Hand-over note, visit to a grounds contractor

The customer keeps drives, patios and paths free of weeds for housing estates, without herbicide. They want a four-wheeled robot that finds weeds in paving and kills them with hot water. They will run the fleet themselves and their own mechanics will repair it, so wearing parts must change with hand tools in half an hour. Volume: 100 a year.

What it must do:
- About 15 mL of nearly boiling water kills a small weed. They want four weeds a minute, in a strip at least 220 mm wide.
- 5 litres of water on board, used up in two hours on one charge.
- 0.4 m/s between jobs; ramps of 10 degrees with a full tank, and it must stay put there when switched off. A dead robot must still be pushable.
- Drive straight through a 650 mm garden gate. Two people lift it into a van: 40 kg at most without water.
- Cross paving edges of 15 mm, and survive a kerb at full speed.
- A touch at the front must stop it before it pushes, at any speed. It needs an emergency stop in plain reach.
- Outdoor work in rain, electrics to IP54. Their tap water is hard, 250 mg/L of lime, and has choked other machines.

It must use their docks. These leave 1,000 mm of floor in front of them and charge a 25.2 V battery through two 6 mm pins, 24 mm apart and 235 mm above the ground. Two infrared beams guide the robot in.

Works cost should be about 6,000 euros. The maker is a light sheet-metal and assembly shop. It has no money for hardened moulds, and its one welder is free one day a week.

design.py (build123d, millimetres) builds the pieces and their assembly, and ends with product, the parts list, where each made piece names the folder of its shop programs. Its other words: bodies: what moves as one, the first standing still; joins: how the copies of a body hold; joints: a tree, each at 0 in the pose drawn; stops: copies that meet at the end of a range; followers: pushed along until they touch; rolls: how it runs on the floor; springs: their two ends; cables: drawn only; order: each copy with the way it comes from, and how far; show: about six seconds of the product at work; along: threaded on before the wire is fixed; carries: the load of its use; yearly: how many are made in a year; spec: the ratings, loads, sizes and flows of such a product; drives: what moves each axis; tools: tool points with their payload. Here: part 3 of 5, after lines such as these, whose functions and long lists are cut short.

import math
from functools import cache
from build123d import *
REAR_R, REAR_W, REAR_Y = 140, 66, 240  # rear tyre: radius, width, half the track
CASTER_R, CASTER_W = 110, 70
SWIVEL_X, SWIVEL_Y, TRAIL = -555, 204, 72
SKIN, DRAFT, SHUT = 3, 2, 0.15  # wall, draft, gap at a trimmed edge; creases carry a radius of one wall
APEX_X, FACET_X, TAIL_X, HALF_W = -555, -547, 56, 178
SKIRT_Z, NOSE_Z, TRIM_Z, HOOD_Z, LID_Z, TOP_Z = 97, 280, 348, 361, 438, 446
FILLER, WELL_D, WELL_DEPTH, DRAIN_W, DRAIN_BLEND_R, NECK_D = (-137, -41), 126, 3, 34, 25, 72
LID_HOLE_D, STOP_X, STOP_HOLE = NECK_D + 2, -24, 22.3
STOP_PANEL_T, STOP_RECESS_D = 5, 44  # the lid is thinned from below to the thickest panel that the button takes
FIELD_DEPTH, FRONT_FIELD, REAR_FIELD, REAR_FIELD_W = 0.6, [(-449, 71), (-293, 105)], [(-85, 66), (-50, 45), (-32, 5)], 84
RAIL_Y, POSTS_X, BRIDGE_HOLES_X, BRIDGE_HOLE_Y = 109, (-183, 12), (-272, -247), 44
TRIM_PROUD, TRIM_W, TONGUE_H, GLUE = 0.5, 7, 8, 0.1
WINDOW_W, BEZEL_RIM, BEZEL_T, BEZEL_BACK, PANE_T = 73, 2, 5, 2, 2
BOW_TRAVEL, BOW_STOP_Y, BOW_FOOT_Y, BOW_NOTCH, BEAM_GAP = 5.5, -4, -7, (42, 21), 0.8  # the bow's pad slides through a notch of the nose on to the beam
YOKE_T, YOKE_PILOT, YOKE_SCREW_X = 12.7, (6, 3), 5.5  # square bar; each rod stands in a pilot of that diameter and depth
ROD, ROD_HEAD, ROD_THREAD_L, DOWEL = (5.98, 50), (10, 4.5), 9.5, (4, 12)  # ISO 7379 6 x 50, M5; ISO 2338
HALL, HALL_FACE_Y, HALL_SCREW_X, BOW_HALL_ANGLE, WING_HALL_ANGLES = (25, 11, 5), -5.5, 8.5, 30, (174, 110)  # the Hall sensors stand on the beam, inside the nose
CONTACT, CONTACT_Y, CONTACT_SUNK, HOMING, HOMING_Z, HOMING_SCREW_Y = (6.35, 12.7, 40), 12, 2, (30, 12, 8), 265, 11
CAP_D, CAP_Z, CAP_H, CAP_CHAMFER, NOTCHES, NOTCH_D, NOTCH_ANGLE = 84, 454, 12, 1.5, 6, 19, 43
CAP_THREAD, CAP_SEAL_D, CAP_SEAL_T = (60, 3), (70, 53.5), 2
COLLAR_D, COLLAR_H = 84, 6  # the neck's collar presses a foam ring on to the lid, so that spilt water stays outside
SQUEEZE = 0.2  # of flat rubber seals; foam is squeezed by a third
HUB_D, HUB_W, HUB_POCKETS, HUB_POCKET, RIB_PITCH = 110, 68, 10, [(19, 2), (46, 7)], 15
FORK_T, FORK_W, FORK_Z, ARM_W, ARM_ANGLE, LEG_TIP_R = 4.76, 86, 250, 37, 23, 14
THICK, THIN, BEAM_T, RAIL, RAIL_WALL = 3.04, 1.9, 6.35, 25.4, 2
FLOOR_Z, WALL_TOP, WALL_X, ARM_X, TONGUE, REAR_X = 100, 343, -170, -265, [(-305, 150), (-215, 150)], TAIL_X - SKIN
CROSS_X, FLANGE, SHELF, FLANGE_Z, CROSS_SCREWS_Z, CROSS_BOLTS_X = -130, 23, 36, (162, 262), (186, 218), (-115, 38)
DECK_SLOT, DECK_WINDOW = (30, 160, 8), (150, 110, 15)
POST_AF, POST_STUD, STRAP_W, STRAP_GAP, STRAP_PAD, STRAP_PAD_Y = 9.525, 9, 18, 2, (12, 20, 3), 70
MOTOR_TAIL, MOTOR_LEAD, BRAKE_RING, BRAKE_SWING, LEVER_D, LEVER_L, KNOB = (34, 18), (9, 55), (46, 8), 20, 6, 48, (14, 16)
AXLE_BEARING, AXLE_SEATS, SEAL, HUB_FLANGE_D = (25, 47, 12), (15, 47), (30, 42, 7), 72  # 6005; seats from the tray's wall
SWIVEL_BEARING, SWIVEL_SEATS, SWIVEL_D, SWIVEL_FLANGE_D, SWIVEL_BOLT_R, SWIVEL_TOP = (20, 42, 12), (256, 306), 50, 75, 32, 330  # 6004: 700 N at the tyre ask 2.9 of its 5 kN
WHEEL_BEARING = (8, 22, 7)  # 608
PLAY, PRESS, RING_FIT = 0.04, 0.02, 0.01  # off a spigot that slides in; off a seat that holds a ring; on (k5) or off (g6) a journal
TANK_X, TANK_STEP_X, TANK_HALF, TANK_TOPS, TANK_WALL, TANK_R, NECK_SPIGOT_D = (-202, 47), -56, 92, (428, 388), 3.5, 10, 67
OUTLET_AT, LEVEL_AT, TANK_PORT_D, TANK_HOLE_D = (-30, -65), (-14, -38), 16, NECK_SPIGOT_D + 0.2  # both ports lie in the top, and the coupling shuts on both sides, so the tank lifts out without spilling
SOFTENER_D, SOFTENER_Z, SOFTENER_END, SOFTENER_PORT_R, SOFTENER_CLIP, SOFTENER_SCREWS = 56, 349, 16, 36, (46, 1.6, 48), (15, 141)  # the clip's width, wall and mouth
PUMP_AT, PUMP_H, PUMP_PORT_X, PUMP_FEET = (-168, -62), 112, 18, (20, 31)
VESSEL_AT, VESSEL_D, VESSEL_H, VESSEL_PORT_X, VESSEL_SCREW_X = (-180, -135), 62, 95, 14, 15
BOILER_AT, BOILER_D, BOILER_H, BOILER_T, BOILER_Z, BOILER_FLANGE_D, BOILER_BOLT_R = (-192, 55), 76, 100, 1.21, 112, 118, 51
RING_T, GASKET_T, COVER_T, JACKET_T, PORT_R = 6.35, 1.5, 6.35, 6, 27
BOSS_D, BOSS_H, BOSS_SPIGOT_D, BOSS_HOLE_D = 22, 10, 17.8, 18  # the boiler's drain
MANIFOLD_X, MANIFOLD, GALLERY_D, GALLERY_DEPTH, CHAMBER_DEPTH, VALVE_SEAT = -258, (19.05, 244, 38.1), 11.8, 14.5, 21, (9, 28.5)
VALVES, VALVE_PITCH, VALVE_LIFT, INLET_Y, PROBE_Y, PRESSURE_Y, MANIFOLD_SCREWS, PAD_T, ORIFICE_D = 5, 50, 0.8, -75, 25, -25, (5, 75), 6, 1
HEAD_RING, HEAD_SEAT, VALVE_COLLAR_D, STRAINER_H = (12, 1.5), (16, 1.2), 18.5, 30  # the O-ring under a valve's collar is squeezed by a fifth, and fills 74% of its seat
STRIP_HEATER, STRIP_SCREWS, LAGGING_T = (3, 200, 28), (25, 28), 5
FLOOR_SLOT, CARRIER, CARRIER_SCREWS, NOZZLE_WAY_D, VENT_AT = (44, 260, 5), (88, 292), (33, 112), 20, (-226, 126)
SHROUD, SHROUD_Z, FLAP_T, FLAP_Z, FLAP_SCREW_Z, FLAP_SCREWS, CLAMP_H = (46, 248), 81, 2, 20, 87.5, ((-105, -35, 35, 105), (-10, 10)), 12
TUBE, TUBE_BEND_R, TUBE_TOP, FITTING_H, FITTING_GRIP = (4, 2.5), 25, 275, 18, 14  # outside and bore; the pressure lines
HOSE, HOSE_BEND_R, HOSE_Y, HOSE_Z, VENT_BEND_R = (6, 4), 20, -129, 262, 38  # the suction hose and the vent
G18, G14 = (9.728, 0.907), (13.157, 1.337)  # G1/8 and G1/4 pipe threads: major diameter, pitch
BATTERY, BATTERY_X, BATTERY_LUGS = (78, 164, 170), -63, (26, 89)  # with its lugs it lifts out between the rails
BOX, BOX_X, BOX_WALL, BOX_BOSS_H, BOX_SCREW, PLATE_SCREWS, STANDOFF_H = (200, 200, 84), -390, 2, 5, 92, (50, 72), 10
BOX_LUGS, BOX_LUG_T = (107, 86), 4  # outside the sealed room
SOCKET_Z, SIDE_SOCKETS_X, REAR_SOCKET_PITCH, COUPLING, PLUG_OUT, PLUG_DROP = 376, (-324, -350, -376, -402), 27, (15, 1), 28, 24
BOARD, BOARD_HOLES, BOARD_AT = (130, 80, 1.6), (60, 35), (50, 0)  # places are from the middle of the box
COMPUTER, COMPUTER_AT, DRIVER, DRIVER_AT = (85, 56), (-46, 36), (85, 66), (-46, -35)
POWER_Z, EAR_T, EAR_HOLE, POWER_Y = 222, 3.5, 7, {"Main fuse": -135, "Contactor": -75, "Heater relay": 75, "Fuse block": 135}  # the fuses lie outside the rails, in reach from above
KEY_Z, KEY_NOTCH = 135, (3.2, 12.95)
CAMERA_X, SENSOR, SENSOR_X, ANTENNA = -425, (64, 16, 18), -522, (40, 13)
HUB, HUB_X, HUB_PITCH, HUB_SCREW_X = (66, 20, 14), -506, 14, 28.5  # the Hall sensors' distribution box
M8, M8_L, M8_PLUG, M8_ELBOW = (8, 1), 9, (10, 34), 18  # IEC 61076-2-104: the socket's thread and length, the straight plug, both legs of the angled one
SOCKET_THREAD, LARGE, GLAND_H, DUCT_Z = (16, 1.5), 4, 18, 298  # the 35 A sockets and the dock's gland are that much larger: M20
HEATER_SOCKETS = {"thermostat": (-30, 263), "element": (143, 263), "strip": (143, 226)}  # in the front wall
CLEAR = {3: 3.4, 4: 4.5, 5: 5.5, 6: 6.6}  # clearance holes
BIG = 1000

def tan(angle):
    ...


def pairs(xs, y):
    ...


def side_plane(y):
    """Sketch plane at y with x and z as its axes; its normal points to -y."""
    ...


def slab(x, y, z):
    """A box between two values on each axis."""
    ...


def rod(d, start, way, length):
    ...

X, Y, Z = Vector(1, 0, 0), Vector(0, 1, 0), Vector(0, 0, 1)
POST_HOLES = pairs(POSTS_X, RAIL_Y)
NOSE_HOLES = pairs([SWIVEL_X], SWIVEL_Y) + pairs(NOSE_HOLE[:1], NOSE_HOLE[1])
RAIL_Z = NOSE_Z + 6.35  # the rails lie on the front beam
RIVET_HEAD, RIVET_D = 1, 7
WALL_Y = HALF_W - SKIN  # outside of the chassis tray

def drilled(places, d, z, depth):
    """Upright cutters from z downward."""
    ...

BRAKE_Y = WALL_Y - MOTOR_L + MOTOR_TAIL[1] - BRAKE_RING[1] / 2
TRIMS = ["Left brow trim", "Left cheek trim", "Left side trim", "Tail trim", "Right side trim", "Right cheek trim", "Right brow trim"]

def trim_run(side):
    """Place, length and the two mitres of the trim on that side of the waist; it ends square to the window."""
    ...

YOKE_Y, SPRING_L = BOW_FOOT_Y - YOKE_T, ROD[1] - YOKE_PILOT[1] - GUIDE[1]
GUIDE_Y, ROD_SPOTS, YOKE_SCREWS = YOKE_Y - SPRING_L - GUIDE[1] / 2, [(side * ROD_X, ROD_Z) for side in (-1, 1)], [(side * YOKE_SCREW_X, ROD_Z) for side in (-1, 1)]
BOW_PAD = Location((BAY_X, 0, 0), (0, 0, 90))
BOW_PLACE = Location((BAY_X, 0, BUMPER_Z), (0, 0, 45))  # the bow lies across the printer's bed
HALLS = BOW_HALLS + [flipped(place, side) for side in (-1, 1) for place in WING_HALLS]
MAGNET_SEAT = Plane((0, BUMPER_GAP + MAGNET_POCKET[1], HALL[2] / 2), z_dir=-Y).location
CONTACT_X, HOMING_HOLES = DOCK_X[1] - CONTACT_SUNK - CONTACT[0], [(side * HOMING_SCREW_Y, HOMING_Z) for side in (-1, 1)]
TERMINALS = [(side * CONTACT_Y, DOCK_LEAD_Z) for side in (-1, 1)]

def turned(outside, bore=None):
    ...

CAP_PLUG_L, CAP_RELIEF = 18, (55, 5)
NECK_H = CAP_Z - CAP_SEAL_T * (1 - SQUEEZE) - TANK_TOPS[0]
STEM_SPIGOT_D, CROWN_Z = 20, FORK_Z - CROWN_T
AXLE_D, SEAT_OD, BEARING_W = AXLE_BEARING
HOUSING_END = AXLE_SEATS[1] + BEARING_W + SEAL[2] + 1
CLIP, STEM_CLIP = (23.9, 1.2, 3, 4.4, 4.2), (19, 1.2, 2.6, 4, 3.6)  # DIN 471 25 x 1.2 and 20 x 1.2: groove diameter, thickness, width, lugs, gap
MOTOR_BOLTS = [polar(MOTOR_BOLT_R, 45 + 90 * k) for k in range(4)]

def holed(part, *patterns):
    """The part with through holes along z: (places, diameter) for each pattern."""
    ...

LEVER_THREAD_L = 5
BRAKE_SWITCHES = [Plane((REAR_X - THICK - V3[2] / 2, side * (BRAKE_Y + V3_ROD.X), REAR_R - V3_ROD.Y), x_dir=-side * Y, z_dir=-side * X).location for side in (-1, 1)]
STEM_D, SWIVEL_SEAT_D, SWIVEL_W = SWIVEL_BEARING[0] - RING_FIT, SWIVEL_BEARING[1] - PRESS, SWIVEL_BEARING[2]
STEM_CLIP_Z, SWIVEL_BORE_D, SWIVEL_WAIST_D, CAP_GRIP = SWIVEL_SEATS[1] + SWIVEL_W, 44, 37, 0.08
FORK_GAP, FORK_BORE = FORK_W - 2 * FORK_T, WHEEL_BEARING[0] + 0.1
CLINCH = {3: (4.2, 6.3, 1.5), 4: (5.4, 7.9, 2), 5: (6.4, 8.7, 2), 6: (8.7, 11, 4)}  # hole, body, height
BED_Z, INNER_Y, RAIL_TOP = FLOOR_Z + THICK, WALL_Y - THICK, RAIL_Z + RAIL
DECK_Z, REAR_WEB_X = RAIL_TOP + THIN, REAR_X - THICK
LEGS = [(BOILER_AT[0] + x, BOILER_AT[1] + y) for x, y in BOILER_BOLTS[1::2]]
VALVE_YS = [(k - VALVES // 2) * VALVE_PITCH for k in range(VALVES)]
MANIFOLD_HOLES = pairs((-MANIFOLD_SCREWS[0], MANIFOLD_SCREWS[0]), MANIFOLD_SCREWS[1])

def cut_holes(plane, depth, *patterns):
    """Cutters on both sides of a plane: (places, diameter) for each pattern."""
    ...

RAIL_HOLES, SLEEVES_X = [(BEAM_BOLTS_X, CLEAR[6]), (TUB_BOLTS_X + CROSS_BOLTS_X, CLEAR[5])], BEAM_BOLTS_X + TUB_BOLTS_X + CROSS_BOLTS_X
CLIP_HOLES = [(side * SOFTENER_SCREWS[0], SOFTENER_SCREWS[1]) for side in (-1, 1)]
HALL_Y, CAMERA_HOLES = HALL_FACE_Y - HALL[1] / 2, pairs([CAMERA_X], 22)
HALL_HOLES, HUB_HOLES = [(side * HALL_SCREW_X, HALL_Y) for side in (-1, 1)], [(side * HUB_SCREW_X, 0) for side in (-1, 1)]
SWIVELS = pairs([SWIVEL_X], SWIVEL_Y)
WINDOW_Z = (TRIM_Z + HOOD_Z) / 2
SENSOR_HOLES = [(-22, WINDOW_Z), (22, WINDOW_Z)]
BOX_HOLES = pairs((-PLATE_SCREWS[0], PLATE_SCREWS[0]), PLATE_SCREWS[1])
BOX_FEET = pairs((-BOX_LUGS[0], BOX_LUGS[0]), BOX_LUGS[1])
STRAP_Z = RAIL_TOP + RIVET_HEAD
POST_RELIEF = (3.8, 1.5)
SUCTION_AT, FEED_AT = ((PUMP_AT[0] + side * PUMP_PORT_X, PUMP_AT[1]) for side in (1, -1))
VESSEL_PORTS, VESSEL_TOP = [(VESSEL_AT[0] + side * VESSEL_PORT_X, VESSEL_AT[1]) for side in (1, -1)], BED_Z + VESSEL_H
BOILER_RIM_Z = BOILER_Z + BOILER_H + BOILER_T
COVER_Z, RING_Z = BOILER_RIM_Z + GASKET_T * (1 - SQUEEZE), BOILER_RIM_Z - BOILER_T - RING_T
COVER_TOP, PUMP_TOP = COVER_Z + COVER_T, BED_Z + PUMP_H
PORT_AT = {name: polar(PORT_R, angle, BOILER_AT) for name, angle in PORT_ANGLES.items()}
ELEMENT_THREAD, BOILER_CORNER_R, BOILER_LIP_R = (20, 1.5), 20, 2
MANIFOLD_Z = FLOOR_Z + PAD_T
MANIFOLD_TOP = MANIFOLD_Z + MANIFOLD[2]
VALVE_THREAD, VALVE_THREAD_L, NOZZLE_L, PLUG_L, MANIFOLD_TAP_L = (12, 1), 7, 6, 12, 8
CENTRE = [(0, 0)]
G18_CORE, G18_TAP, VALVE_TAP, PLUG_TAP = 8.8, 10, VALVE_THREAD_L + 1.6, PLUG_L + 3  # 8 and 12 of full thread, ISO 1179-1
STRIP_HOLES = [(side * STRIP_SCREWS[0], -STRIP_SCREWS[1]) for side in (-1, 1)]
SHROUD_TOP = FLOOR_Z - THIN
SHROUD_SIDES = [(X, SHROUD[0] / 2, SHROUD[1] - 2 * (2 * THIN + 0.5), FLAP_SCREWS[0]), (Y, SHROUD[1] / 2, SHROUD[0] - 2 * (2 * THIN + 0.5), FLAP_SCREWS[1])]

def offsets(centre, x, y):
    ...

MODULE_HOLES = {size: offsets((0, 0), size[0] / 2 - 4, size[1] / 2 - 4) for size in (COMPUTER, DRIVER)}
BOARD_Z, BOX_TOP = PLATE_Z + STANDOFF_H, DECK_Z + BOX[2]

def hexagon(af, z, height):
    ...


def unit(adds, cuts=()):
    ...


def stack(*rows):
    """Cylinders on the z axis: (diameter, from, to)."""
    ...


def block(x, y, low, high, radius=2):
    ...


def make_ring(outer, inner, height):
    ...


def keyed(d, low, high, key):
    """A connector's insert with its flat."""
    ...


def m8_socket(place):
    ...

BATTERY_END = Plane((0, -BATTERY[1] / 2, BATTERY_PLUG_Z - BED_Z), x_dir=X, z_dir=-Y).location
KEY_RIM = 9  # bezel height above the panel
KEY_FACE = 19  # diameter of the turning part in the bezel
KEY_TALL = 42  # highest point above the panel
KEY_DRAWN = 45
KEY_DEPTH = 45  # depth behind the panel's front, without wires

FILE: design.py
def make_key_lock():
    with BuildPart() as lock:
        with Locations((0, 0, KEY_RIM / 2 + 1.75)):
            Cylinder(KEY_FACE / 2, KEY_RIM - 0.5)
        chamfer(lock.edges().group_by(Axis.Z)[-1], 0.6)
        with Locations((0, 0, (KEY_RIM + KEY_TALL) / 2 - 6)):
            Box(2, 8, KEY_TALL - KEY_RIM - 12)  # the key's blade
        with BuildSketch(Plane.YZ):
            with Locations((0, KEY_TALL - 10)):
                RectangleRounded(24, 20, 7)
            with Locations((0, KEY_TALL - 5)):
                Circle(2.5, mode=Mode.SUBTRACT)  # for a key ring
        extrude(amount=1, both=True)
    return lock.part.rotate(Axis.Z, KEY_DRAWN)


def make_key_contacts():
    """A carrier that is clamped on the barrel, and a potted contact block with a moulded lead."""
    return unit([block(30, 34, -20, -12, 1), block(20, 40, -KEY_DEPTH, -20)], stack((22.1, -16, -12)))


def make_pump():
    ports = [(side * PUMP_PORT_X, 0) for side in (-1, 1)]
    body = [block(54, 74, 0, 4, 5), *stack((38, 4, 72)), block(56, 48, 72, 94, 6), block(56, 34, 94, PUMP_H, 6)]
    way = [*drilled(ports, G18[0], PUMP_H, 8), *drilled(ports, 5, PUMP_H, 28), rod(4, (-PUMP_PORT_X, 0, PUMP_H - 24), X, 2 * PUMP_PORT_X)]
    return unit(body, way + drilled(offsets((0, 0), *PUMP_FEET), CLEAR[4], 4, 4))


def make_vessel():
    """The water flows through above its diaphragm. It takes the 23 mL by which boiler and manifold swell, at 2.6 bar at most."""
    ports = [(side * VESSEL_PORT_X, 0) for side in (-1, 1)]
    way = [*drilled(ports, G18[0], VESSEL_H, 8), *drilled(ports, 5, VESSEL_H, 18), rod(4, (-VESSEL_PORT_X, 0, VESSEL_H - 14), X, 2 * VESSEL_PORT_X)]
    body = turned([(VESSEL_D, 0, 6), (VESSEL_D, VESSEL_H, 6)])
    return unit([body], way + [rod(5, (side * VESSEL_SCREW_X, 0, 0), Z, 9) for side in (-1, 1)])


SEATED = FITTING_H - FITTING_GRIP


def make_fitting(size=TUBE, through=False):
    d, bore = size
    return unit([*stack((G18[0], -NOZZLE_L, 0), (d + 5.5, 0, FITTING_H)), hexagon(13, 0, 8)], stack((d if through else bore, -NOZZLE_L, FITTING_H), (d, SEATED, FITTING_H)))


DIP_L, COUPLING_D, COUPLING_TOP, ELBOW_Z, ELBOW_L = TANK_TOPS[1] - RAIL_Z - TANK_WALL - 3, 9, 16, 26, 22


def make_tank_outlet():
    """z points out of the tank: a dip tube with a strainer at its foot, a weld flange, and the socket of the coupling."""
    body = stack((14, -DIP_L, 12 - DIP_L), (8, -DIP_L, 0), (TANK_PORT_D - 0.2, -TANK_WALL, 0), (26, 0, 3), (18, 3, COUPLING_TOP))
    return unit(body, stack((10, -DIP_L, 10 - DIP_L), (HOSE[1], 1 - DIP_L, COUPLING_TOP), (COUPLING_D, 6, COUPLING_TOP)))  # open below, to leave little water


def elbow(adds, height, reach, low):
    """A body with a push-in collet for the hose, which points along x at that height; its bore begins at low."""
    way = [rod(HOSE[1], (0, 0, low), Z, height + HOSE[1] / 2 + 0.5 - low), rod(HOSE[1] - 0.2, (0, 0, height), X, reach), rod(HOSE[0], (reach, 0, height), -X, FITTING_GRIP)]
    return unit([*adds, rod(HOSE[0] + 5.5, (0, 0, height), X, reach)], way)


def make_tank_coupling():
    return elbow(stack((COUPLING_D, 6, COUPLING_TOP), (13, COUPLING_TOP, ELBOW_Z + 7)), ELBOW_Z, ELBOW_L, 6)


SOFTENER_PORTS, SOFTENER_FOOT_Z = [(OUTLET_AT[0], Z), (SUCTION_AT[0], -Z)], RAIL_TOP + THICK

def make_softener():
    """x is its axis. The water comes in on top at one end, and leaves below at the other. The resin isn't drawn"""
    (back, _), (front, _) = SOFTENER_PORTS
    case = Rot(Y=90) * turned([(SOFTENER_D, front - SOFTENER_END, 4), (SOFTENER_D, back + SOFTENER_END, 4)])
    ports = [rod(HOSE[0] + 5.5, (x, 0, 0), way, SOFTENER_PORT_R) for x, way in SOFTENER_PORTS]
    ways = [rod(d, X * x + way * SOFTENER_PORT_R, -way, depth) for x, way in SOFTENER_PORTS for d, depth in ((HOSE[0], FITTING_GRIP), (HOSE[1], SOFTENER_PORT_R))]
    return unit([case, *ports], [rod(HOSE[1] + 2, (front - HOSE[1], 0, 0), X, back - front + 2 * HOSE[1]), *ways])


def make_softener_clip():
    """In the frame of its rail tie: an open ring on two webs and a foot. The cartridge is pushed in from above."""
    (width, wall, mouth), r = SOFTENER_CLIP, SOFTENER_D / 2
    with BuildPart() as clip:
        with BuildSketch(Plane.YZ):
            with Locations((SOFTENER_SCREWS[1] + 7, SOFTENER_FOOT_Z)):
                Rectangle(r, wall, align=(Align.MAX, Align.MIN))
                with Locations((0, 0), (wall - r, 0)):
                    Rectangle(wall, r, align=(Align.MAX, Align.MIN))
            with Locations((-HOSE_Y, SOFTENER_Z)):
                Circle(r + wall)
                Circle(r, mode=Mode.SUBTRACT)
                Rectangle(mouth, SOFTENER_D, align=(Align.CENTER, Align.MIN), mode=Mode.SUBTRACT)
        extrude(amount=width / 2, both=True)
        with Locations((0, 0, SOFTENER_Z)), Locations(*CLIP_HOLES):
            CounterBoreHole(CLEAR[4] / 2, BUTTON[4][0] / 2 + 0.5, SOFTENER_Z - SOFTENER_FOOT_Z - wall)
    return clip.part


def make_strainer():
    """Its screen isn't drawn"""
    return unit([*stack((G18[0], -NOZZLE_L, 0)), hexagon(14, 0, STRAINER_H)], stack((5, -NOZZLE_L, 2), (G18_CORE, 2, STRAINER_H), (G18[0], STRAINER_H - 8, STRAINER_H)))


def make_level_switch():
    return unit(stack((15, 3 - DIP_L, 25 - DIP_L), (8, -DIP_L, 0), (11, -10, 2), (22, 2, 8), (10, 8, 14)))


def make_level_seal():
    return unit(stack((TANK_PORT_D + 0.7, -TANK_WALL - 4, 0), (24, 0, 2)), stack((11, -10, 2)))


def make_element():
    return unit([*stack((15, 12 - BOILER_H - COVER_T, -10), (ELEMENT_THREAD[0], -10, 0), (20, 9, 22)), hexagon(24, 0, 9)])


def make_thermostat():
    return unit([*stack((6, -25, -NOZZLE_L), (G18[0], -NOZZLE_L, 0), (15, 6, 16)), hexagon(15, 0, 6)])


PROBE_H, PRESSURE_H = 8, 22


def make_probe(d=4, reach=GALLERY_DEPTH, height=PROBE_H):
    """A screw-in sensor with its socket on top."""
    return unit([*stack((d, -reach, -NOZZLE_L), (G18[0], -NOZZLE_L, 0), (12, 0, height)), hexagon(13, 0, PROBE_H), m8_socket(Pos(0, 0, height))])


RELIEF_H, RELIEF_OUT_Z, RELIEF_OUT_L = 32, 20, 20


def make_relief_valve():
    """Its outlet lies above the seat, and the vent tube only falls from there."""
    body = elbow([*stack((G18[0], -NOZZLE_L, 0), (13, 0, RELIEF_H)), hexagon(14, 0, 12)], RELIEF_OUT_Z, RELIEF_OUT_L, 12)
    return unit([body], stack((HOSE[1], -NOZZLE_L, 8)))


VALVE_H, PLUNGER_D, PLUNGER_TOP, SEAT_Z, SEAT_D, CAGE_D, CAGE_END = 42, 6, 20, -19, 2, 8.4, (-26.5, -22)
O_RING, O_RING_Z = (6.6, 1.5), -24.3  # groove and cord: squeezed by a fifth


def make_valve():
    """The cage holds the cartridge's own seat; the water comes in at its side and leaves by its nose."""
    groove = Pos(0, 0, O_RING_Z - 1) * make_ring(VALVE_SEAT[0], O_RING[0], 2)
    ports = [rod(3, Z * (SEAT_Z + 2) - way * CAGE_D, way, 2 * CAGE_D) for way in (X, Y)]
    body = [*stack((VALVE_SEAT[0] - PLAY, *CAGE_END), (CAGE_D, CAGE_END[1], 0), (VALVE_THREAD[0], -VALVE_THREAD_L, 0), (VALVE_COLLAR_D, 0, 3), (24, 12, VALVE_H)), hexagon(16, 0, 12)]
    return unit(body, [*stack((PLUNGER_D + 0.08, SEAT_Z, PLUNGER_TOP + VALVE_LIFT), (SEAT_D, CAGE_END[0], SEAT_Z)), groove, *ports])


def make_o_ring(bore, cord):
    with BuildPart() as ring:
        Torus((bore + cord) / 2, cord / 2)
    return ring.part


def make_plunger():
    return unit(stack((3.6, SEAT_Z, 0), (PLUNGER_D, SEAT_Z + 9, PLUNGER_TOP)))


STRIP_TOP = STRIP_HEATER[2] + 2 - MANIFOLD[2]


def make_strip_heater():
    """In the manifold's frame, on its front."""
    (t, length, height), face = STRIP_HEATER, -MANIFOLD[0] / 2
    return unit([slab((face - t, face), (-length / 2, length / 2), (STRIP_TOP - height, STRIP_TOP))], cut_holes(Plane.YZ.offset(face), t, (STRIP_HOLES, CLEAR[3])))


def make_lagging():
    """In the manifold's frame: round the bar and its heater, down to the plate."""
    (width, length, height), (t, strip_l, _) = MANIFOLD, STRIP_HEATER
    low = -height - PAD_T
    inside = [slab((-width / 2, width / 2), (-length / 2, length / 2), (low, 0)), slab((-width / 2 - t, 0), (-strip_l / 2, strip_l / 2), (low, 0))]
    return unit([Pos(-t / 2, 0) * block(width + t + 2 * LAGGING_T, length + 2 * LAGGING_T, low, 0, LAGGING_T)], inside + cut_holes(Plane.XZ, BIG, ([(0, -GALLERY_DEPTH)], 19)))


def make_nozzle():
    return unit([*stack((G18[0], -NOZZLE_L, 0), (9, 6, 11)), hexagon(13, 0, 6)], stack((4, -NOZZLE_L, 8), (ORIFICE_D, 8, 11)))


def make_drain_plug():
    return unit(stack((G14[0], -PLUG_L, 0), (18, 0, 3)), [hexagon(6, -3, 6)])


def make_tube(size, radius, *corners):
    with BuildPart() as tube:
        with BuildLine() as path:
            FilletPolyline(*corners, radius=radius)
        with BuildSketch(Plane(corners[0], z_dir=Vector(corners[1]) - Vector(corners[0]))):
            Circle(size[0] / 2)
            Circle(size[1] / 2, mode=Mode.SUBTRACT)
        sweep(path=path.line)
    return tube.part


def make_arch(a, low_a, b, low_b):
    """A pressure line that rises from one port, turns over and comes down to another."""
    return make_tube(TUBE, TUBE_BEND_R, (*a, low_a), (*a, TUBE_TOP), (*b, TUBE_TOP), (*b, low_b))


SOFTENER_SEAT = SOFTENER_PORT_R - FITTING_GRIP


def make_tank_tube():
    """From the coupling on the tank down into the softener."""
    (x, y), high = OUTLET_AT, TANK_TOPS[1] + ELBOW_Z
    return make_tube(HOSE, HOSE_BEND_R, (x, y - ELBOW_L + FITTING_GRIP, high), (x, HOSE_Y, high), (x, HOSE_Y, SOFTENER_Z + SOFTENER_SEAT))


def make_suction_tube():
    """From the softener, outside the left rail and under it, to the pump."""
    return make_tube(HOSE, HOSE_BEND_R, (SUCTION_AT[0], HOSE_Y, SOFTENER_Z - SOFTENER_SEAT), (SUCTION_AT[0], HOSE_Y, HOSE_Z), (*SUCTION_AT, HOSE_Z), (*SUCTION_AT, PUMP_TOP + SEATED))


VENT_WAY = (Vector(VENT_AT) - Vector(PORT_AT["relief"])).normalized()


def make_vent_tube():
    high = COVER_TOP + RELIEF_OUT_Z
    return make_tube(HOSE, VENT_BEND_R, Vector(*PORT_AT["relief"], high) + VENT_WAY * (RELIEF_OUT_L - FITTING_GRIP), (*VENT_AT, high), (*VENT_AT, FLOOR_Z - 10))


# Each lead from outside ends in a keyed plug on one of these: place, and the way that it faces
SOCKETS = {name: (Vector(x, side * BOX[1] / 2, SOCKET_Z), side * Y)
           for side, row in ((-1, ("level", "relays", "left motor")), (1, ("stop", "supply", "right motor", "dock"))) for name, x in zip(row, SIDE_SOCKETS_X)}
SOCKETS |= {name: (Vector(BOX_X + BOX[0] / 2, (k - 2.5) * REAR_SOCKET_PITCH, SOCKET_Z), X) for k, name in enumerate(("sensor", "pump", "valves", "bumpers", "boiler", "camera"))}
SOCKET_IN, COUPLING_Z = 8, (6, 14)
BOX_CORNERS, BOX_LID_T, BOX_TAP_L = offsets((0, 0), BOX_SCREW, BOX_SCREW), 4, 5.5


def make_box():
    walls = block(*BOX[:2], 0, BOX[2], 8) - block(BOX[0] - 2 * BOX_WALL, BOX[1] - 2 * BOX_WALL, BOX_WALL, BOX[2], 8 - BOX_WALL)
    bosses = drilled(BOX_CORNERS, 13, BOX[2], BOX[2]) + drilled(BOX_HOLES, 10, BOX_WALL + BOX_BOSS_H, BOX_BOSS_H)
    lugs = [Pos(at) * block(16, 14, 0, BOX_LUG_T, 3) for at in BOX_FEET]
    ports = [rod(SOCKET_THREAD[0] + 0.3, at - Vector(BOX_X, 0, DECK_Z), -way, BOX_WALL) for at, way in SOCKETS.values()]
    return unit([walls, bosses, lugs], [ports + drilled(BOX_CORNERS, 4, BOX[2], 12) + drilled(BOX_HOLES, 4, BOX_WALL + BOX_BOSS_H, BOX_TAP_L) + drilled(BOX_FEET, CLEAR[4], BOX_LUG_T, BOX_LUG_T)])


def make_box_lid():
    return holed(block(*BOX[:2], 0, BOX_LID_T, 8), (BOX_CORNERS, CLEAR[4]))


def make_gland():
    """Its halves close round leads that have their plugs and lugs on."""
    d = SOCKET_THREAD[0] + LARGE
    return unit([*stack((d, -SOCKET_IN, 0), (d + 3, 0, GLAND_H)), hexagon(d + 4, 0, 4)], stack((d - 7, -SOCKET_IN, GLAND_H)))


def make_socket(more=0):
    return unit([*stack((SOCKET_THREAD[0] + more, -SOCKET_IN, 0), (COUPLING[0] + more, 0, COUPLING_Z[1])), hexagon(19 + more, 0, 3.5)], [keyed(11 + more, 4, COUPLING_Z[1], 1.5)])


def make_plug(more=0):
    """Its boot points along x."""
    low, high = COUPLING_Z
    nut = unit(stack((19 + more, low, high + 4), (15 + more, high + 4, PLUG_OUT + 7)), stack((COUPLING[0] + more, low, high)))
    return unit([nut, keyed(10.8 + more, low, high, 1.5), rod(11 + more / 2, (0, 0, PLUG_OUT), X, PLUG_DROP)])


def make_gland_nut(more=0):
    return unit([hexagon(22 + more, 0, 4.5)], stack((SOCKET_THREAD[0] + more, 0, 4.5)))


def make_computer():
    parts = [Pos(-4, 0) * block(44, 40, 0, 14), Pos(30, 0) * block(12, 36, 0, 10, 1)]
    return holed(unit([block(*COMPUTER, 0, 1.6, 3), *parts]), (MODULE_HOLES[COMPUTER], 3.2))


def make_motor_driver():
    parts = [Pos(-12, 0) * block(40, 46, 0, 16), Pos(26, 0) * block(14, 48, 0, 14, 1)]
    return holed(unit([block(*DRIVER, 0, 1.6, 3), *parts]), (MODULE_HOLES[DRIVER], 3.2))


CAMERA_SOCKET, BACK_SOCKET = Plane((30, 0, 11), z_dir=X).location, Plane((0, 0, 0), x_dir=X, z_dir=-Z).location
HUB_SOCKETS = [Plane((k * HUB_PITCH, side * HUB[1] / 2, HUB[2] / 2), z_dir=side * Y).location for side in (-1, 1) for k in (-1, 0, 1)]


def make_camera():
    """z points down: a ring lamp round the lens. Its socket points aft."""
    return unit([*stack((60, 0, 22), (20, 22, 28)), m8_socket(CAMERA_SOCKET)], [make_ring(54, 30, 2).moved(Pos(0, 0, 20)), *[rod(4, (0, y, 0), Z, 8) for _, y in CAMERA_HOLES]])


def make_range_sensor():
    eyes = drilled([(-20, 0), (0, 0), (20, 0)], 6, SENSOR[2], 1)
    return unit([block(*SENSOR[:2], 0, SENSOR[2], 6), m8_socket(BACK_SOCKET)], eyes + [rod(3, (y, 0, 0), Z, 8) for y, _ in SENSOR_HOLES])


def make_homing_receiver():
    eyes = drilled([(-6, 0), (6, 0)], 5, HOMING[2], 1)
    return unit([block(*HOMING[:2], 0, HOMING[2]), m8_socket(BACK_SOCKET)], eyes + [rod(3, (y, 0, 0), Z, 6.5) for y, _ in HOMING_HOLES])


def make_hall_sensor():
    """In a frame on the nose's edge whose y points outward."""
    return holed(unit([Pos(0, HALL_Y) * block(*HALL[:2], 0, HALL[2])]), (HALL_HOLES, 3.2))


def make_sensor_hub():
    return holed(unit([block(*HUB[:2], 0, HUB[2], 4), *[m8_socket(place) for place in HUB_SOCKETS]]), (HUB_HOLES, CLEAR[3]))


LUG_SHEET, LUG_REACH, LUG_H = 0.8, 6, 9


def make_lug():
    """A ring terminal whose barrel stands upright."""
    return unit([make_ring(8, 4.3, LUG_SHEET), slab((3, LUG_REACH), (-1.5, 1.5), (0, LUG_SHEET)), rod(3.6, (LUG_REACH, 0, 0), Z, LUG_H)])


def make_edging():
    x, y, r = DECK_SLOT
    return unit([block(x + grow, y + grow, low, high, r + grow / 2) for grow, low, high in ((2, -1.5, 0), (0, 0, THIN), (5, THIN, THIN + 1.5))], [block(x - 4, y - 4, -2, THIN + 2, r - 2)])


def make_cable_clip(foot, wide, high):
    """A self-adhesive foot and a loop of that clear size, which unlatches to take the cables; they run along x."""
    return unit([block(foot, foot, 0, 1.5), slab((-3, 3), (-wide / 2 - 1.5, wide / 2 + 1.5), (0, high + 3))], [slab((-4, 4), (-wide / 2, wide / 2), (1.5, high + 1.5))])


# ======== Standard parts
PITCH = {3: 0.5, 4: 0.7, 5: 0.8, 6: 1}
BUTTON = {3: (5.7, 1.65, 2), 4: (7.6, 2.2, 2.5), 5: (9.5, 2.75, 3), 6: (10.5, 3.3, 4)}  # head, height, key
SOCKET = {4: (7, 4, 3), 5: (8.5, 5, 4), 6: (10, 6, 5), 8: (13, 8, 6)}
LOCKNUT = {3: (5.5, 2.4, 4), 4: (7, 3.2, 5), 5: (8, 4.7, 6.2), 6: (10, 5.2, 7), 8: (13, 6.8, 9.2)}  # across flats, hexagon, overall


@cache
def make_button_screw(d, length):
    head, height, key = BUTTON[d]
    return unit([turned([(d, -length, 0.1 * d), (d, 0), (head, 0), (head, 0.15 * height), (0.85 * head, 0.55 * height), (0.5 * head, height)])], [hexagon(key, 0.4 * height, height)])


@cache
def make_socket_screw(d, length):
    head, height, key = SOCKET[d]
    return unit([turned([(d, -length, 0.1 * d), (d, 0), (head, 0), (head, height, 0.05 * d)])], [hexagon(key, 0.45 * height, height)])


def make_locknut(d):
    af, height, overall = LOCKNUT[d]
    return unit([*stack((0.94 * af, 0, overall)), hexagon(af, 0.1 * d, height - 0.1 * d)], stack((d, 0, overall)))


@cache
def make_clinch_nut(d):
    hole, body, height = CLINCH[d]
    return unit(stack((hole, -0.9, 0), (body, 0, height)), stack((d, -1, height)))


@cache
def make_rivet_nut():
    return unit(stack((RIVET_D, -11, 0), (10, 0, RIVET_HEAD)), stack((5, -11, RIVET_HEAD)))


@cache
def make_inner_ring(d, outer, width):
    return make_ring(d + 0.32 * (outer - d), d, width)


@cache
def make_outer_ring(d, outer, width):
    return make_ring(outer, d + 0.32 * (outer - d) + 0.4, width)


def make_circlip(groove, t, width, lug, gap):
    inner, lug_w, eye = groove / 2, 4, 2
    across = (gap + lug_w) / 2
    with BuildPart() as ring:
        with BuildSketch() as flat:
            with Locations((0, 0.2 * width)):
                Circle(inner + 0.8 * width)  # off centre: the ring thins towards its lugs
            with Locations((-across, -0.6 * inner), (across, -0.6 * inner)):
                Rectangle(lug_w, inner + lug, align=(Align.CENTER, Align.MAX))
            Circle(inner + lug, mode=Mode.INTERSECT)
            Circle(inner, mode=Mode.SUBTRACT)
            Rectangle(gap, inner + 2 * lug, align=(Align.CENTER, Align.MAX), mode=Mode.SUBTRACT)
            fillet(flat.vertices(), 0.15 * width)
            down = math.sqrt((inner + lug - eye) ** 2 - across**2)
            with Locations((-across, -down), (across, -down)):
                Circle(eye / 2, mode=Mode.SUBTRACT)  # for the pliers
        extrude(amount=t)
    return ring.part


def make_shoulder_screw():
    """z = 0 is the shoulder."""
    (d, length), (head, height) = ROD, ROD_HEAD
    return unit([turned([(5, -ROD_THREAD_L, 0.5), (5, 0), (d, 0), (d, length), (head, length), (head, length + height, 0.4)])], [hexagon(3, length + height - 2.5, 2.5)])


def make_dowel():
    return turned([(DOWEL[0], 0, 0.4), (DOWEL[0], DOWEL[1], 0.4)])


def make_shaft_seal():
    return unit([make_ring(SEAL[1], SEAL[0], SEAL[2])], [make_ring(SEAL[1] - 4, SEAL[0] + 3, SEAL[2] - 2)])


def make_insert(hole, length):
    return unit(stack((hole, -length, 0)), stack((hole - 1, -length, 0)))


# ======== Places: each copy's z axis points the way that it comes out
def aim(at, way=Z):
    return Plane(at, z_dir=way).location


def upright(places, z, way=Z):
    return [aim((x, y, z), way) for x, y in places]


def sideways(places, y, out=1):
    """On both side walls, pointing outward or inward."""
    return [aim((x, side * y, z), side * out * Y) for side in (-1, 1) for x, z in places]


def endways(places, x, way):
    return [aim((x, y, z), way) for y, z in places]


def within(frames, places, z, way=Z):
    return [frame * local for frame in frames for local in upright(places, z, way)]


def round_shroud(sides, out, screws=False, way=1):
    """On those sides of the shroud, that far outside it: the middle of each, or its screws."""
    return [Plane(Vector(MANIFOLD_X, 0, FLAP_SCREW_Z) + sign * face * (half + out) + Z.cross(face) * at, x_dir=Z.cross(sign * way * face), z_dir=sign * way * face).location
            for face, half, _, places in sides for sign in (-1, 1) for at in (places if screws else [0])]


HOME = [Location()]
DRIVES = [Plane((0, side * WALL_Y, REAR_R), x_dir=-side * X, z_dir=side * Y).location for side in (-1, 1)]
WHEELS = [frame * Pos(0, 0, REAR_Y - WALL_Y) for frame in DRIVES]
FORKS = upright(SWIVELS, 0)
CASTERS = [Plane((SWIVEL_X + TRAIL, side * SWIVEL_Y, CASTER_R), x_dir=-side * X, z_dir=side * Y).location for side in (-1, 1)]
BOILER, IN_BOX, STOP = [Pos(*BOILER_AT)], [Pos(BOX_X, 0)], [Pos(STOP_X, 0, TOP_Z - FIELD_DEPTH)]
BEZEL = Plane((FACET_X + SKIN + GLUE + TONGUE_H * tan(DRAFT), 0, WINDOW_Z), x_dir=-Y, z_dir=-X).location
BOARD_PLACE = Location((BOX_X + BOARD_AT[0], BOARD_AT[1], BOARD_Z), (0, 0, 90))
VALVE_SPOTS, INLET_AT = [(MANIFOLD_X, y) for y in VALVE_YS], (MANIFOLD_X, INLET_Y)
AXLE_BEARINGS = [frame * Pos(0, 0, z) for frame in DRIVES for z in AXLE_SEATS]
SWIVEL_BEARINGS = [frame * Pos(0, 0, z) for frame in FORKS for z in SWIVEL_SEATS]
WHEEL_BEARINGS = [frame * aim((0, 0, way * (HUB_W / 2 - WHEEL_BEARING[2])), way * Z) for frame in CASTERS for way in (-1, 1)]
ON_MANIFOLD, CLAMPED = [Pos(MANIFOLD_X, 0, MANIFOLD_TOP)], FLAP_T * (1 - SQUEEZE)
LEVEL, OUTLET = upright([LEVEL_AT], TANK_TOPS[1]), [Plane((*OUTLET_AT, TANK_TOPS[1]), x_dir=-Y, z_dir=Z).location]
BRAKES, TIES = [(side * BRAKE_Y, REAR_R) for side in (-1, 1)], [Location((CROSS_BOLTS_X[0], 0, 0), (0, 0, turn)) for turn in (180, 0)]
BOW_RODS, BOW_SPRINGS, BOW_INSERTS, BOW_SCREWS = ([BOW_PAD * aim((x, y, z), -Y) for x, z in places]
                                                  for places, y in ((ROD_SPOTS, YOKE_Y + YOKE_PILOT[1]), (ROD_SPOTS, YOKE_Y), (YOKE_SCREWS, BOW_FOOT_Y), (YOKE_SCREWS, YOKE_Y)))
PLUGGED = [Plane(at, x_dir=-Z, z_dir=way).location for at, way in SOCKETS.values()]
HEATER_PLUGS = {name: Plane((CROSS_X, *at), x_dir=boot, z_dir=-X).location for (name, at), boot in zip(HEATER_SOCKETS.items(), (Y, -Y, -Z))}
LARGE_PLUGS, LARGE_THREAD, LARGE_COUPLING = [HEATER_PLUGS["thermostat"], HEATER_PLUGS["element"]], (SOCKET_THREAD[0] + LARGE, SOCKET_THREAD[1]), (COUPLING[0] + LARGE, COUPLING[1])
HOMING_PLACE, CAMERA_PLACE = Plane((CONTACT_X, 0, HOMING_Z), x_dir=Y, z_dir=X).location, Plane((CAMERA_X, 0, NOSE_Z), x_dir=X, z_dir=-Z).location
SENSOR_PLACE, HUB_PLACE = Plane((SENSOR_X, 0, WINDOW_Z), x_dir=-Y, z_dir=-X).location, Pos(HUB_X, 0, RAIL_Z)
SENSOR_PLUGS = {"manifold": Pos(MANIFOLD_X, PROBE_Y, MANIFOLD_TOP + PROBE_H), "pressure": Pos(MANIFOLD_X, PRESSURE_Y, MANIFOLD_TOP + PRESSURE_H),
                **{name: Pos(*PORT_AT[name], COVER_TOP + PROBE_H) for name in ("probe", "level")}, "homing": HOMING_PLACE * BACK_SOCKET, "camera": CAMERA_PLACE * CAMERA_SOCKET,
                **{f"hall {k}": HUB_PLACE * place for k, place in enumerate(HUB_SOCKETS)}}
KEY, UNDER_TRAY = [Plane((REAR_X, 0, KEY_Z), x_dir=Y, z_dir=X).location], [Pos(MANIFOLD_X, 0)]
NAVY, OCHRE = "#2f364f plastic", "#c6954a plastic"


def made(material, finish, places):
    return {"material": material, "finish": finish}, places


def bought(name, places, **words):
    return {"bought": name, **words}, places


def unit_of(name, material, finish, grams, places, *threads):
    return bought(name, places, material=material, finish=finish, grams=grams, **({"threads": list(threads)} if threads else {}))


def thread(male, d, pitch, low, high, at=(0, 0)):
    return {"male": male, "d": d, "pitch": pitch, "from": [*at, low], "to": [*at, high]}


def m8_thread(place):
    return {"male": True, "d": M8[0], "pitch": M8[1], "from": list(place.position), "to": list((place * Pos(0, 0, M8_L)).position)}


def screws(name, places, finish="stainless steel"):
    return bought(name, places, finish=finish)


def tube(name="PTFE tube 4 x 2.5, 260 C", material="ptfe", grams=5):
    return bought(name, HOME, material=material, finish="white plastic", grams=grams, flexible=True)


def planned(row, *threads):
    return {**row[0], "threads": list(threads)}, row[1]


SHEET, BAR, STEEL, TURNED_STEEL = "aluminium 5052-H32", "aluminium 6061-T6", "stainless steel 304", "stainless steel 303"
BLACK = "blackened steel"
G18_STUD = thread(True, *G18, -NOZZLE_L, 0)
GEARMOTOR = "brushless planetary gear motor 42 mm, 24 V 60 W, 150:1, 32 rpm, 14 N m, with Hall encoder, spring-applied brake 24 V 4 W with hand release, and moulded lead, IP65"
REAR_WHEEL = "drive wheel 280 x 66, puncture-proof block tyre on a two-piece 5 inch steel rim, four M6 on 56, 100 kg"
CASTER_WHEEL = "ribbed pneumatic wheel 220 x 70 on a plastic hub, 75 kg"
STOP_BUTTON = "emergency stop button 22 mm, low 35 mm head, twist release, 2 NC, 10 A, potted contacts with moulded lead, IP67"
VALVE = "solenoid cartridge valve 2/2 with its own seat, shut at rest, M12x1, slip-on potted coil 24 V 6 W for 25% duty, EPDM O-rings at nose and head, 150 C, IP67"
BRAKE_SWITCH = "sealed lever microswitch V3, lever 26 mm, 5 A, with moulded lead, IP67"
FLOAT_SWITCH = "hanging float switch with compression seal, stem 95, reed 24 V, IP68"
KEY_SWITCH = "panel key switch 22 mm, 2 positions, maintained, 1 NO, potted contacts with moulded lead, IP67"
ENCLOSURE = "die-cast aluminium enclosure 200 x 200 x 84, IP66, with wall lugs, drilled for M16"
RIVET_NUT = ("blind rivet nut M5, flat head", STEEL, "stainless steel", 2)
FITTING = ("push-in fitting G1/8 for 4 mm tube, stainless, EPDM, 150 C", STEEL, "stainless steel", 11)

PARTS = {
    "Lid": made("ASA", NAVY, HOME),
    "Hood": made("ASA", NAVY, HOME),
    "Nose": made("ASA", NAVY, HOME),
    "Skirt": made("PC", NAVY, HOME),
    "Left panel": made("ASA", NAVY, HOME),
    "Right panel": made("ASA", NAVY, HOME),
    "Rear panel": made("ASA", NAVY, HOME),
    **{name: made("ASA", OCHRE, [trim_run(side)[0]]) for side, name in enumerate(TRIMS)},
    "Bezel": made(BAR, "aluminium", [BEZEL]),
    "Pane": made("acrylic", "clear", [BEZEL * Pos(0, 0, BEZEL_T - PANE_T)]),
    "Bow bumper": made("PETG", OCHRE, [BOW_PLACE]),
    "Bow yoke": made(BAR, "aluminium", [BOW_PAD]),
    "Bow guide": made("acetal (POM)", "black plastic", [BOW_PAD]),
    "Bow spring": made(STEEL, "stainless steel", BOW_SPRINGS),
    "Bow rod": unit_of("shoulder screw ISO 7379 6 x 50, M5, stainless", STEEL, "stainless steel", 15, BOW_RODS, thread(True, 5, PITCH[5], -ROD_THREAD_L, 0)),
    "Left bumper": made("PETG", OCHRE, HOME),
    "Right bumper": made("PETG", OCHRE, HOME),
    "Magnet": bought("MAGNET 10x2", [place * MAGNET_SEAT for place in HALLS], finish="nickel"),
    "Left fender": made("ASA", OCHRE, HOME),
    "Right fender": made("ASA", OCHRE, HOME),
    "Dock head": made("ASA", "black plastic", HOME),
    "Contact": made("brass C360", "nickel", [Plane((CONTACT_X, y, z), x_dir=Z, z_dir=X).location for y, z in TERMINALS]),
    "Contact lug": unit_of("ring terminal M4, upright, tinned", "copper", "nickel", 1, [Plane((CONTACT_X, y, z), x_dir=-y * Y, z_dir=-X).location for y, z in TERMINALS]),
    "Homing receiver": unit_of("twin infrared homing sensor 5 V 0.1 W, I2C, M8 socket, IP67", "PC", "black plastic", 8, [HOMING_PLACE], m8_thread(BACK_SOCKET),
                               *[thread(False, 3, PITCH[3], 0, 6.5, (y, 0)) for y, _ in HOMING_HOLES]),
    "Filler cap": planned(made("acetal (POM)", OCHRE, [Location((*FILLER, CAP_Z), (0, 0, NOTCH_ANGLE))]), thread(True, *CAP_THREAD, -CAP_PLUG_L, -CAP_RELIEF[1])),
    "Filler neck": planned(made("HDPE", NAVY, upright([FILLER], TANK_TOPS[0])), thread(False, *CAP_THREAD, -TANK_WALL, NECK_H)),
    "Cap seal": unit_of("flat sealing ring 53.5 x 70 x 2, EPDM", "rubber EPDM", "black rubber", 3, upright([FILLER], CAP_Z - CAP_SEAL_T)),
    "Collar seal": unit_of("EPDM foam ring 72 x 84 x 6, closed cell", "foam", "black rubber", 2, upright([FILLER], TANK_TOPS[0] + COLLAR_H)),  # drawn squeezed to 4
    "Stop collar": unit_of(STOP_BUTTON, "pa6", "#f2a90f plastic", 16, STOP, thread(True, 22, 1.5, -STOP_PANEL_T - 8, 0)),
    "Stop head": unit_of(STOP_BUTTON, "pa6", "red plastic", 10, STOP),
    "Stop nut": unit_of(STOP_BUTTON, "pa6", "grey plastic", 4, STOP, thread(False, 22, 1.5, -STOP_PANEL_T - 6, -STOP_PANEL_T)),
    "Stop contacts": unit_of(STOP_BUTTON, "pa6", "grey plastic", 28, STOP),
    # chassis
    "Tray": made(SHEET, "aluminium", HOME),
    "Front wall": made(SHEET, "aluminium", HOME),
    "Rear wall": made(SHEET, "aluminium", HOME),
    "Rail": made("aluminium 6063-T6", "aluminium", upright(pairs([0], RAIL_Y), RAIL_Z)),
    "Rail sleeve": made(BAR, "aluminium", upright([(x, y) for y in (-RAIL_Y, RAIL_Y) for x in SLEEVES_X], RAIL_Z + RAIL_WALL)),
    "Rail tie": made(SHEET, "aluminium", TIES),
    "Front beam": made(BAR, "aluminium", HOME),
    "Deck": made(SHEET, "aluminium", HOME),
    "Bridge": made(SHEET, "aluminium", HOME),
    "Front strap": made(SHEET, "aluminium", [Pos(POSTS_X[0], 0)]),
    "Rear strap": made(SHEET, "aluminium", [Pos(POSTS_X[1], 0)]),
    "Strap pad": unit_of("self-adhesive EPDM foam pad 12 x 20 x 3", "foam", "black rubber", 0.2, [place for x, top in zip(POSTS_X, TANK_TOPS) for place in within([Pos(x, 0)], pairs([0], STRAP_PAD_Y), top + STRAP_GAP, -Z)]),
    "Lid post": made(BAR, "aluminium", upright(POST_HOLES, STRAP_Z + THIN)),
    "Nose post": planned(made(BAR, "aluminium", upright(NOSE_HOLES[2:], RAIL_Z)), thread(True, 5, PITCH[5], -POST_STUD, -POST_RELIEF[1])),
    # drives
    "Gearmotor": unit_of(GEARMOTOR, "steel", "black paint", 890, DRIVES, *[thread(False, 4, PITCH[4], -10, 0, at) for at in MOTOR_BOLTS]),
    "Motor shaft": unit_of(GEARMOTOR, "steel", "steel", 60, DRIVES),

    "Brake ring": unit_of(GEARMOTOR, "steel", "steel", 40, [Plane((0, y, z), x_dir=X, z_dir=Y).location for y, z in BRAKES],
                          {"male": False, "d": LEVER_D, "pitch": PITCH[LEVER_D], "from": [BRAKE_RING[0] / 2, 0, 0], "to": [BRAKE_RING[0] / 2 - LEVER_THREAD_L - 0.5, 0, 0]}),
    "Brake lever": unit_of("screw-in lever M6 with knob, 64 long", STEEL, "red plastic", 14, endways(BRAKES, BRAKE_RING[0] / 2 - LEVER_THREAD_L, X), thread(True, LEVER_D, PITCH[LEVER_D], 0, LEVER_THREAD_L + 2)),
    "Brake switch": unit_of(BRAKE_SWITCH, "PBT", "black plastic", 12, BRAKE_SWITCHES),
    "Switch lever": unit_of(BRAKE_SWITCH, STEEL, "stainless steel", 0.6, BRAKE_SWITCHES),
    "Motor flange": made(BAR, "aluminium", DRIVES),
    "Axle housing": made(BAR, "aluminium", DRIVES),
    "Axle spacer": made(BAR, "aluminium", within(DRIVES, CENTRE, AXLE_SEATS[0] + BEARING_W)),
    "Axle sleeve": made(BAR, "aluminium", within(DRIVES, CENTRE, AXLE_SEATS[0] + BEARING_W)),
    "Axle": made(TURNED_STEEL, "stainless steel", DRIVES),
    "Axle outer ring": bought("BEARING 6005", AXLE_BEARINGS),
    "Axle inner ring": bought("BEARING 6005", AXLE_BEARINGS),
    "Circlip": bought("shaft circlip DIN 471 25 x 1.2, groove 23.9 x 1.3", within(DRIVES, CENTRE, AXLE_SEATS[0] - CLIP[1]), material="spring steel", finish=BLACK, grams=2, flexible=True),
    "Shaft seal": unit_of("radial shaft seal 30 x 42 x 7, NBR", "rubber NBR", "black rubber", 9, within(DRIVES, CENTRE, HOUSING_END - SEAL[2])),
    "Rim": unit_of(REAR_WHEEL, "steel", "chrome", 520, WHEELS),
    "Rim flange": unit_of(REAR_WHEEL, "steel", "chrome", 200, WHEELS),
    "Rear tyre": unit_of(REAR_WHEEL, "rubber NR", "black rubber", 1000, WHEELS),
    # casters
    "Swivel housing": made(BAR, "aluminium", FORKS),
    "Swivel cap": made(BAR, "aluminium", FORKS),
    "Swivel outer ring": bought("BEARING 6004", SWIVEL_BEARINGS),
    "Swivel inner ring": bought("BEARING 6004", SWIVEL_BEARINGS),
    "Stem": made(STEEL, "stainless steel", FORKS),
    "Stem spacer": made(BAR, "aluminium", within(FORKS, CENTRE, SWIVEL_SEATS[0] + SWIVEL_W)),
    "Stem circlip": bought("shaft circlip DIN 471 20 x 1.2, groove 19 x 1.3", within(FORKS, CENTRE, STEM_CLIP_Z), material="spring steel", finish=BLACK, grams=1.3, flexible=True),
    "Fork crown": made(STEEL, "polished stainless steel", upright(SWIVELS, CROWN_Z)),
    "Fork leg": made(STEEL, "polished stainless steel", [frame * side_plane(y).location * Pos(TRAIL, CASTER_R) for frame in FORKS for y in (FORK_T - FORK_W / 2, FORK_W / 2)]),
    "Caster tyre": unit_of(CASTER_WHEEL, "rubber NR", "black rubber", 560, CASTERS),
    "Caster hub": unit_of(CASTER_WHEEL, "PP", "#8e1a1c plastic", 190, CASTERS),
    "Wheel outer ring": bought("BEARING 608", WHEEL_BEARINGS),
    "Wheel inner ring": bought("BEARING 608", WHEEL_BEARINGS),
    "Hub spacer": made(BAR, "aluminium", within(CASTERS, CENTRE, WHEEL_BEARING[2] - HUB_W / 2)),
    "Fork spacer": made(TURNED_STEEL, "stainless steel", [frame * aim((TRAIL, side * FORK_GAP / 2, CASTER_R), -side * Y) for frame in FORKS for side in (-1, 1)]),
    # water
    "Tank": made("HDPE", "white plastic", HOME),
    "Tank outlet": unit_of("spin-weld dip tube with 0.3 mm strainer and quick coupling socket with shut-off", "HDPE", "white plastic", 12, OUTLET),
    "Tank coupling": unit_of("quick coupling elbow with shut-off, push-in 6 mm", "acetal (POM)", "white plastic", 6, OUTLET),
    "Softener": unit_of("in-line water softener cartridge 56 x 152, 0.3 L of ion-exchange resin, push-in 6 mm", "PP", "blue plastic", 330, [Pos(0, HOSE_Y, SOFTENER_Z)]),
    "Softener clip": bought("spring clip for a 56 mm cartridge", TIES[:1], material="PP", finish="white plastic", grams=12, flexible=True),
    "Level switch": unit_of(FLOAT_SWITCH, "PP", "black plastic", 18, LEVEL),
    "Level seal": unit_of(FLOAT_SWITCH, "rubber EPDM", "black rubber", 2, LEVEL),
    "Pump": unit_of("diaphragm pump 24 V 25 W, 0.6 L/min at 2 bar, with check valves for 6 bar and moulded lead, IP65", "PP", "black plastic", 400, upright([PUMP_AT], BED_Z),
                    *[thread(False, *G18, PUMP_H - 8, PUMP_H, (side * PUMP_PORT_X, 0)) for side in (-1, 1)]),
    "Expansion vessel": unit_of("flow-through diaphragm expansion vessel 0.16 L, charged to 1.5 bar, for 6 bar and 110 C, EPDM", STEEL, "stainless steel", 260, upright([VESSEL_AT], BED_Z),
                                *[thread(False, *G18, VESSEL_H - 8, VESSEL_H, (side * VESSEL_PORT_X, 0)) for side in (-1, 1)], *[thread(False, 5, PITCH[5], 0, 9, (side * VESSEL_SCREW_X, 0)) for side in (-1, 1)]),
    "Boiler cup": made(STEEL, "stainless steel", within(BOILER, CENTRE, BOILER_Z)),
    "Drain boss": made(STEEL, "stainless steel", within(BOILER, CENTRE, BOILER_Z)),
    "Boiler ring": made(STEEL, "stainless steel", within(BOILER, CENTRE, RING_Z)),
    "Boiler gasket": made("silicone", "red rubber", within(BOILER, CENTRE, BOILER_RIM_Z)),
    "Boiler cover": made(STEEL, "stainless steel", within(BOILER, CENTRE, COVER_Z)),
    "Boiler leg": made(TURNED_STEEL, "stainless steel", upright(LEGS, BED_Z)),
    "Jacket": unit_of("silicone foam sleeve 77 x 6, 200 C", "silicone foam", "grey rubber", 40, within(BOILER, CENTRE, BED_Z)),
    "Element": unit_of("screw-in immersion heater M20x1.5 with seal, 24 V 600 W, with thermal fuse 141 C 35 A and a potted lead with plug, IP67", STEEL, "stainless steel", 130, within(BOILER, CENTRE, COVER_TOP), thread(True, *ELEMENT_THREAD, -10, 0)),
    "Thermostat": unit_of("screw-in cut-out thermostat G1/8 with seal, opens at 130 C, 32 V 35 A, potted lead with plug, IP67", STEEL, "stainless steel", 20, upright([PORT_AT["thermostat"]], COVER_TOP), G18_STUD),
    "Relief valve": unit_of("relief valve G1/8 with seal, 3 bar, swivel side outlet", "brass", "brass", 35, [Plane((*PORT_AT["relief"], COVER_TOP), x_dir=VENT_WAY, z_dir=Z).location], G18_STUD),
    "Boiler level sensor": unit_of("screw-in optical level sensor G1/8 with seal, 5 V, 140 C, M8 socket, IP67", STEEL, "stainless steel", 14, upright([PORT_AT["level"]], COVER_TOP), G18_STUD, m8_thread(Pos(0, 0, PROBE_H))),
    "Suction fitting": unit_of(FITTING[0].replace("4 mm", "6 mm"), *FITTING[1:], upright([SUCTION_AT], PUMP_TOP), G18_STUD),
    "Pump fitting": unit_of(*FITTING, upright([FEED_AT], PUMP_TOP), G18_STUD),
    "Vessel fitting": unit_of(*FITTING, upright(VESSEL_PORTS, VESSEL_TOP), G18_STUD),
    "Boiler fitting": unit_of(*FITTING, upright([PORT_AT["outlet"]], COVER_TOP), G18_STUD),
    "Strainer": unit_of("in-line strainer G1/8 male to female with seal, 0.2 mm screen, stainless, 150 C", STEEL, "stainless steel", 26, upright([INLET_AT], MANIFOLD_TOP),
                        G18_STUD, thread(False, *G18, STRAINER_H - 8, STRAINER_H)),
    "Manifold fitting": unit_of(*FITTING, upright([INLET_AT], MANIFOLD_TOP + STRAINER_H), G18_STUD),
    "Dip fitting": unit_of("bored-through " + FITTING[0], *FITTING[1:], upright([PORT_AT["inlet"]], COVER_TOP), G18_STUD),
    "Tank tube": tube("polyurethane hose 6 x 4", "TPU", 2),
    "Suction tube": tube("polyurethane hose 6 x 4", "TPU", 3),
    "Link tube": tube(),
    "Feed tube": tube(),
    "Hot tube": tube(),
    "Vent tube": tube("PTFE tube 6 x 4, 260 C", grams=7),
    "Manifold": made(STEEL, "stainless steel", ON_MANIFOLD),
    "Strip heater": unit_of("PTC strip heater 24 V 80 W, self-regulating at 110 C, with thermal fuse and a potted lead with plug, IP67", "aluminium", "aluminium", 45, ON_MANIFOLD),
    "Lagging": unit_of("silicone foam sleeve, 5 thick, 200 C", "silicone foam", "grey rubber", 35, ON_MANIFOLD),
    "Manifold washer": unit_of("insulating spacer 4.3 x 8 x 6, laminate, 180 C", "phenolic laminate", "brown plastic", 0.4, within(UNDER_TRAY, MANIFOLD_HOLES, FLOOR_Z)),
    "Probe": unit_of("screw-in NTC temperature sensor G1/8 with seal, 10 kohm, 150 C, M8 socket, IP67", STEEL, "stainless steel", 14,
                     upright([(MANIFOLD_X, PROBE_Y)], MANIFOLD_TOP) + upright([PORT_AT["probe"]], COVER_TOP), G18_STUD, m8_thread(Pos(0, 0, PROBE_H))),
    "Pressure sensor": unit_of("screw-in pressure sensor G1/8 with seal, 0 to 6 bar, 5 V, 135 C, M8 socket, IP67", STEEL, "stainless steel", 22,
                               upright([(MANIFOLD_X, PRESSURE_Y)], MANIFOLD_TOP), G18_STUD, m8_thread(Pos(0, 0, PRESSURE_H))),
    "Manifold plate": made(SHEET, "aluminium", within(UNDER_TRAY, CENTRE, SHROUD_TOP)),
    "Shroud": made(SHEET, "aluminium", [Pos(MANIFOLD_X, 0, SHROUD_TOP)]),
    "Long flap": made("silicone", "black rubber", round_shroud(SHROUD_SIDES[:1], 0)),
    "End flap": made("silicone", "black rubber", round_shroud(SHROUD_SIDES[1:], 0)),
    "Long clamp": made(SHEET, "aluminium", round_shroud(SHROUD_SIDES[:1], CLAMPED)),
    "End clamp": made(SHEET, "aluminium", round_shroud(SHROUD_SIDES[1:], CLAMPED)),
    "Valve": unit_of(VALVE, STEEL, "black plastic", 70, upright(VALVE_SPOTS, MANIFOLD_TOP), thread(True, *VALVE_THREAD, -VALVE_THREAD_L, -HEAD_SEAT[1])),
    "Plunger": unit_of(VALVE, STEEL, "stainless steel", 9, upright(VALVE_SPOTS, MANIFOLD_TOP)),
    "Valve seal": unit_of(VALVE, "rubber EPDM", "black rubber", 0.1, upright(VALVE_SPOTS, MANIFOLD_TOP + O_RING_Z)),
    "Head seal": unit_of(VALVE, "rubber EPDM", "black rubber", 0.1, upright(VALVE_SPOTS, MANIFOLD_TOP - HEAD_SEAT[1] / 2)),
    "Nozzle": unit_of("full-cone nozzle G1/8 with seal, 30 degrees, 0.66 L/min at 2 bar, stainless", STEEL, "stainless steel", 10, upright(VALVE_SPOTS, MANIFOLD_Z, -Z), G18_STUD),
    "Drain plug": unit_of("screw plug DIN 908 G1/4 with seal, stainless", STEEL, "stainless steel", 16, sideways([(MANIFOLD_X, MANIFOLD_TOP - GALLERY_DEPTH)], MANIFOLD[1] / 2) + upright([BOILER_AT], BOILER_Z - BOSS_H, -Z),
                          thread(True, *G14, -PLUG_L, 0)),
    # electrics
    "Battery": unit_of("lithium-ion battery 25.2 V 35 Ah in a sealed case with screw lugs and socket, with protection board, thermistor and a fused one-way charge port, IP67", "ABS", "blue plastic", 4200, [Pos(BATTERY_X, 0, BED_Z)]),
    "Battery plug": unit_of("keyed battery plug with latch, 2 x 60 A and 2 x 15 A, IP67", "pa6", "black plastic", 30, [Pos(BATTERY_X, 0, BED_Z) * BATTERY_END]),
    **{name: unit_of(label, "pa6", "black plastic", grams, [Plane((REAR_WEB_X, POWER_Y[name], POWER_Z), x_dir=-Y, z_dir=-X).location]) for name, label, grams in (
        ("Main fuse", "sealed MIDI fuse holder with fuse 50 A, IP67", 40), ("Contactor", "sealed DC contactor 60 A, coil 24 V 3 W, sealed terminals, IP67", 130),
        ("Fuse block", "sealed blade fuse box with two feeds and negative bus, fuses 35, 15, 5 and 5 A, IP67", 80), ("Heater relay", "potted solid state relay 60 V DC 40 A, IP67", 90))},
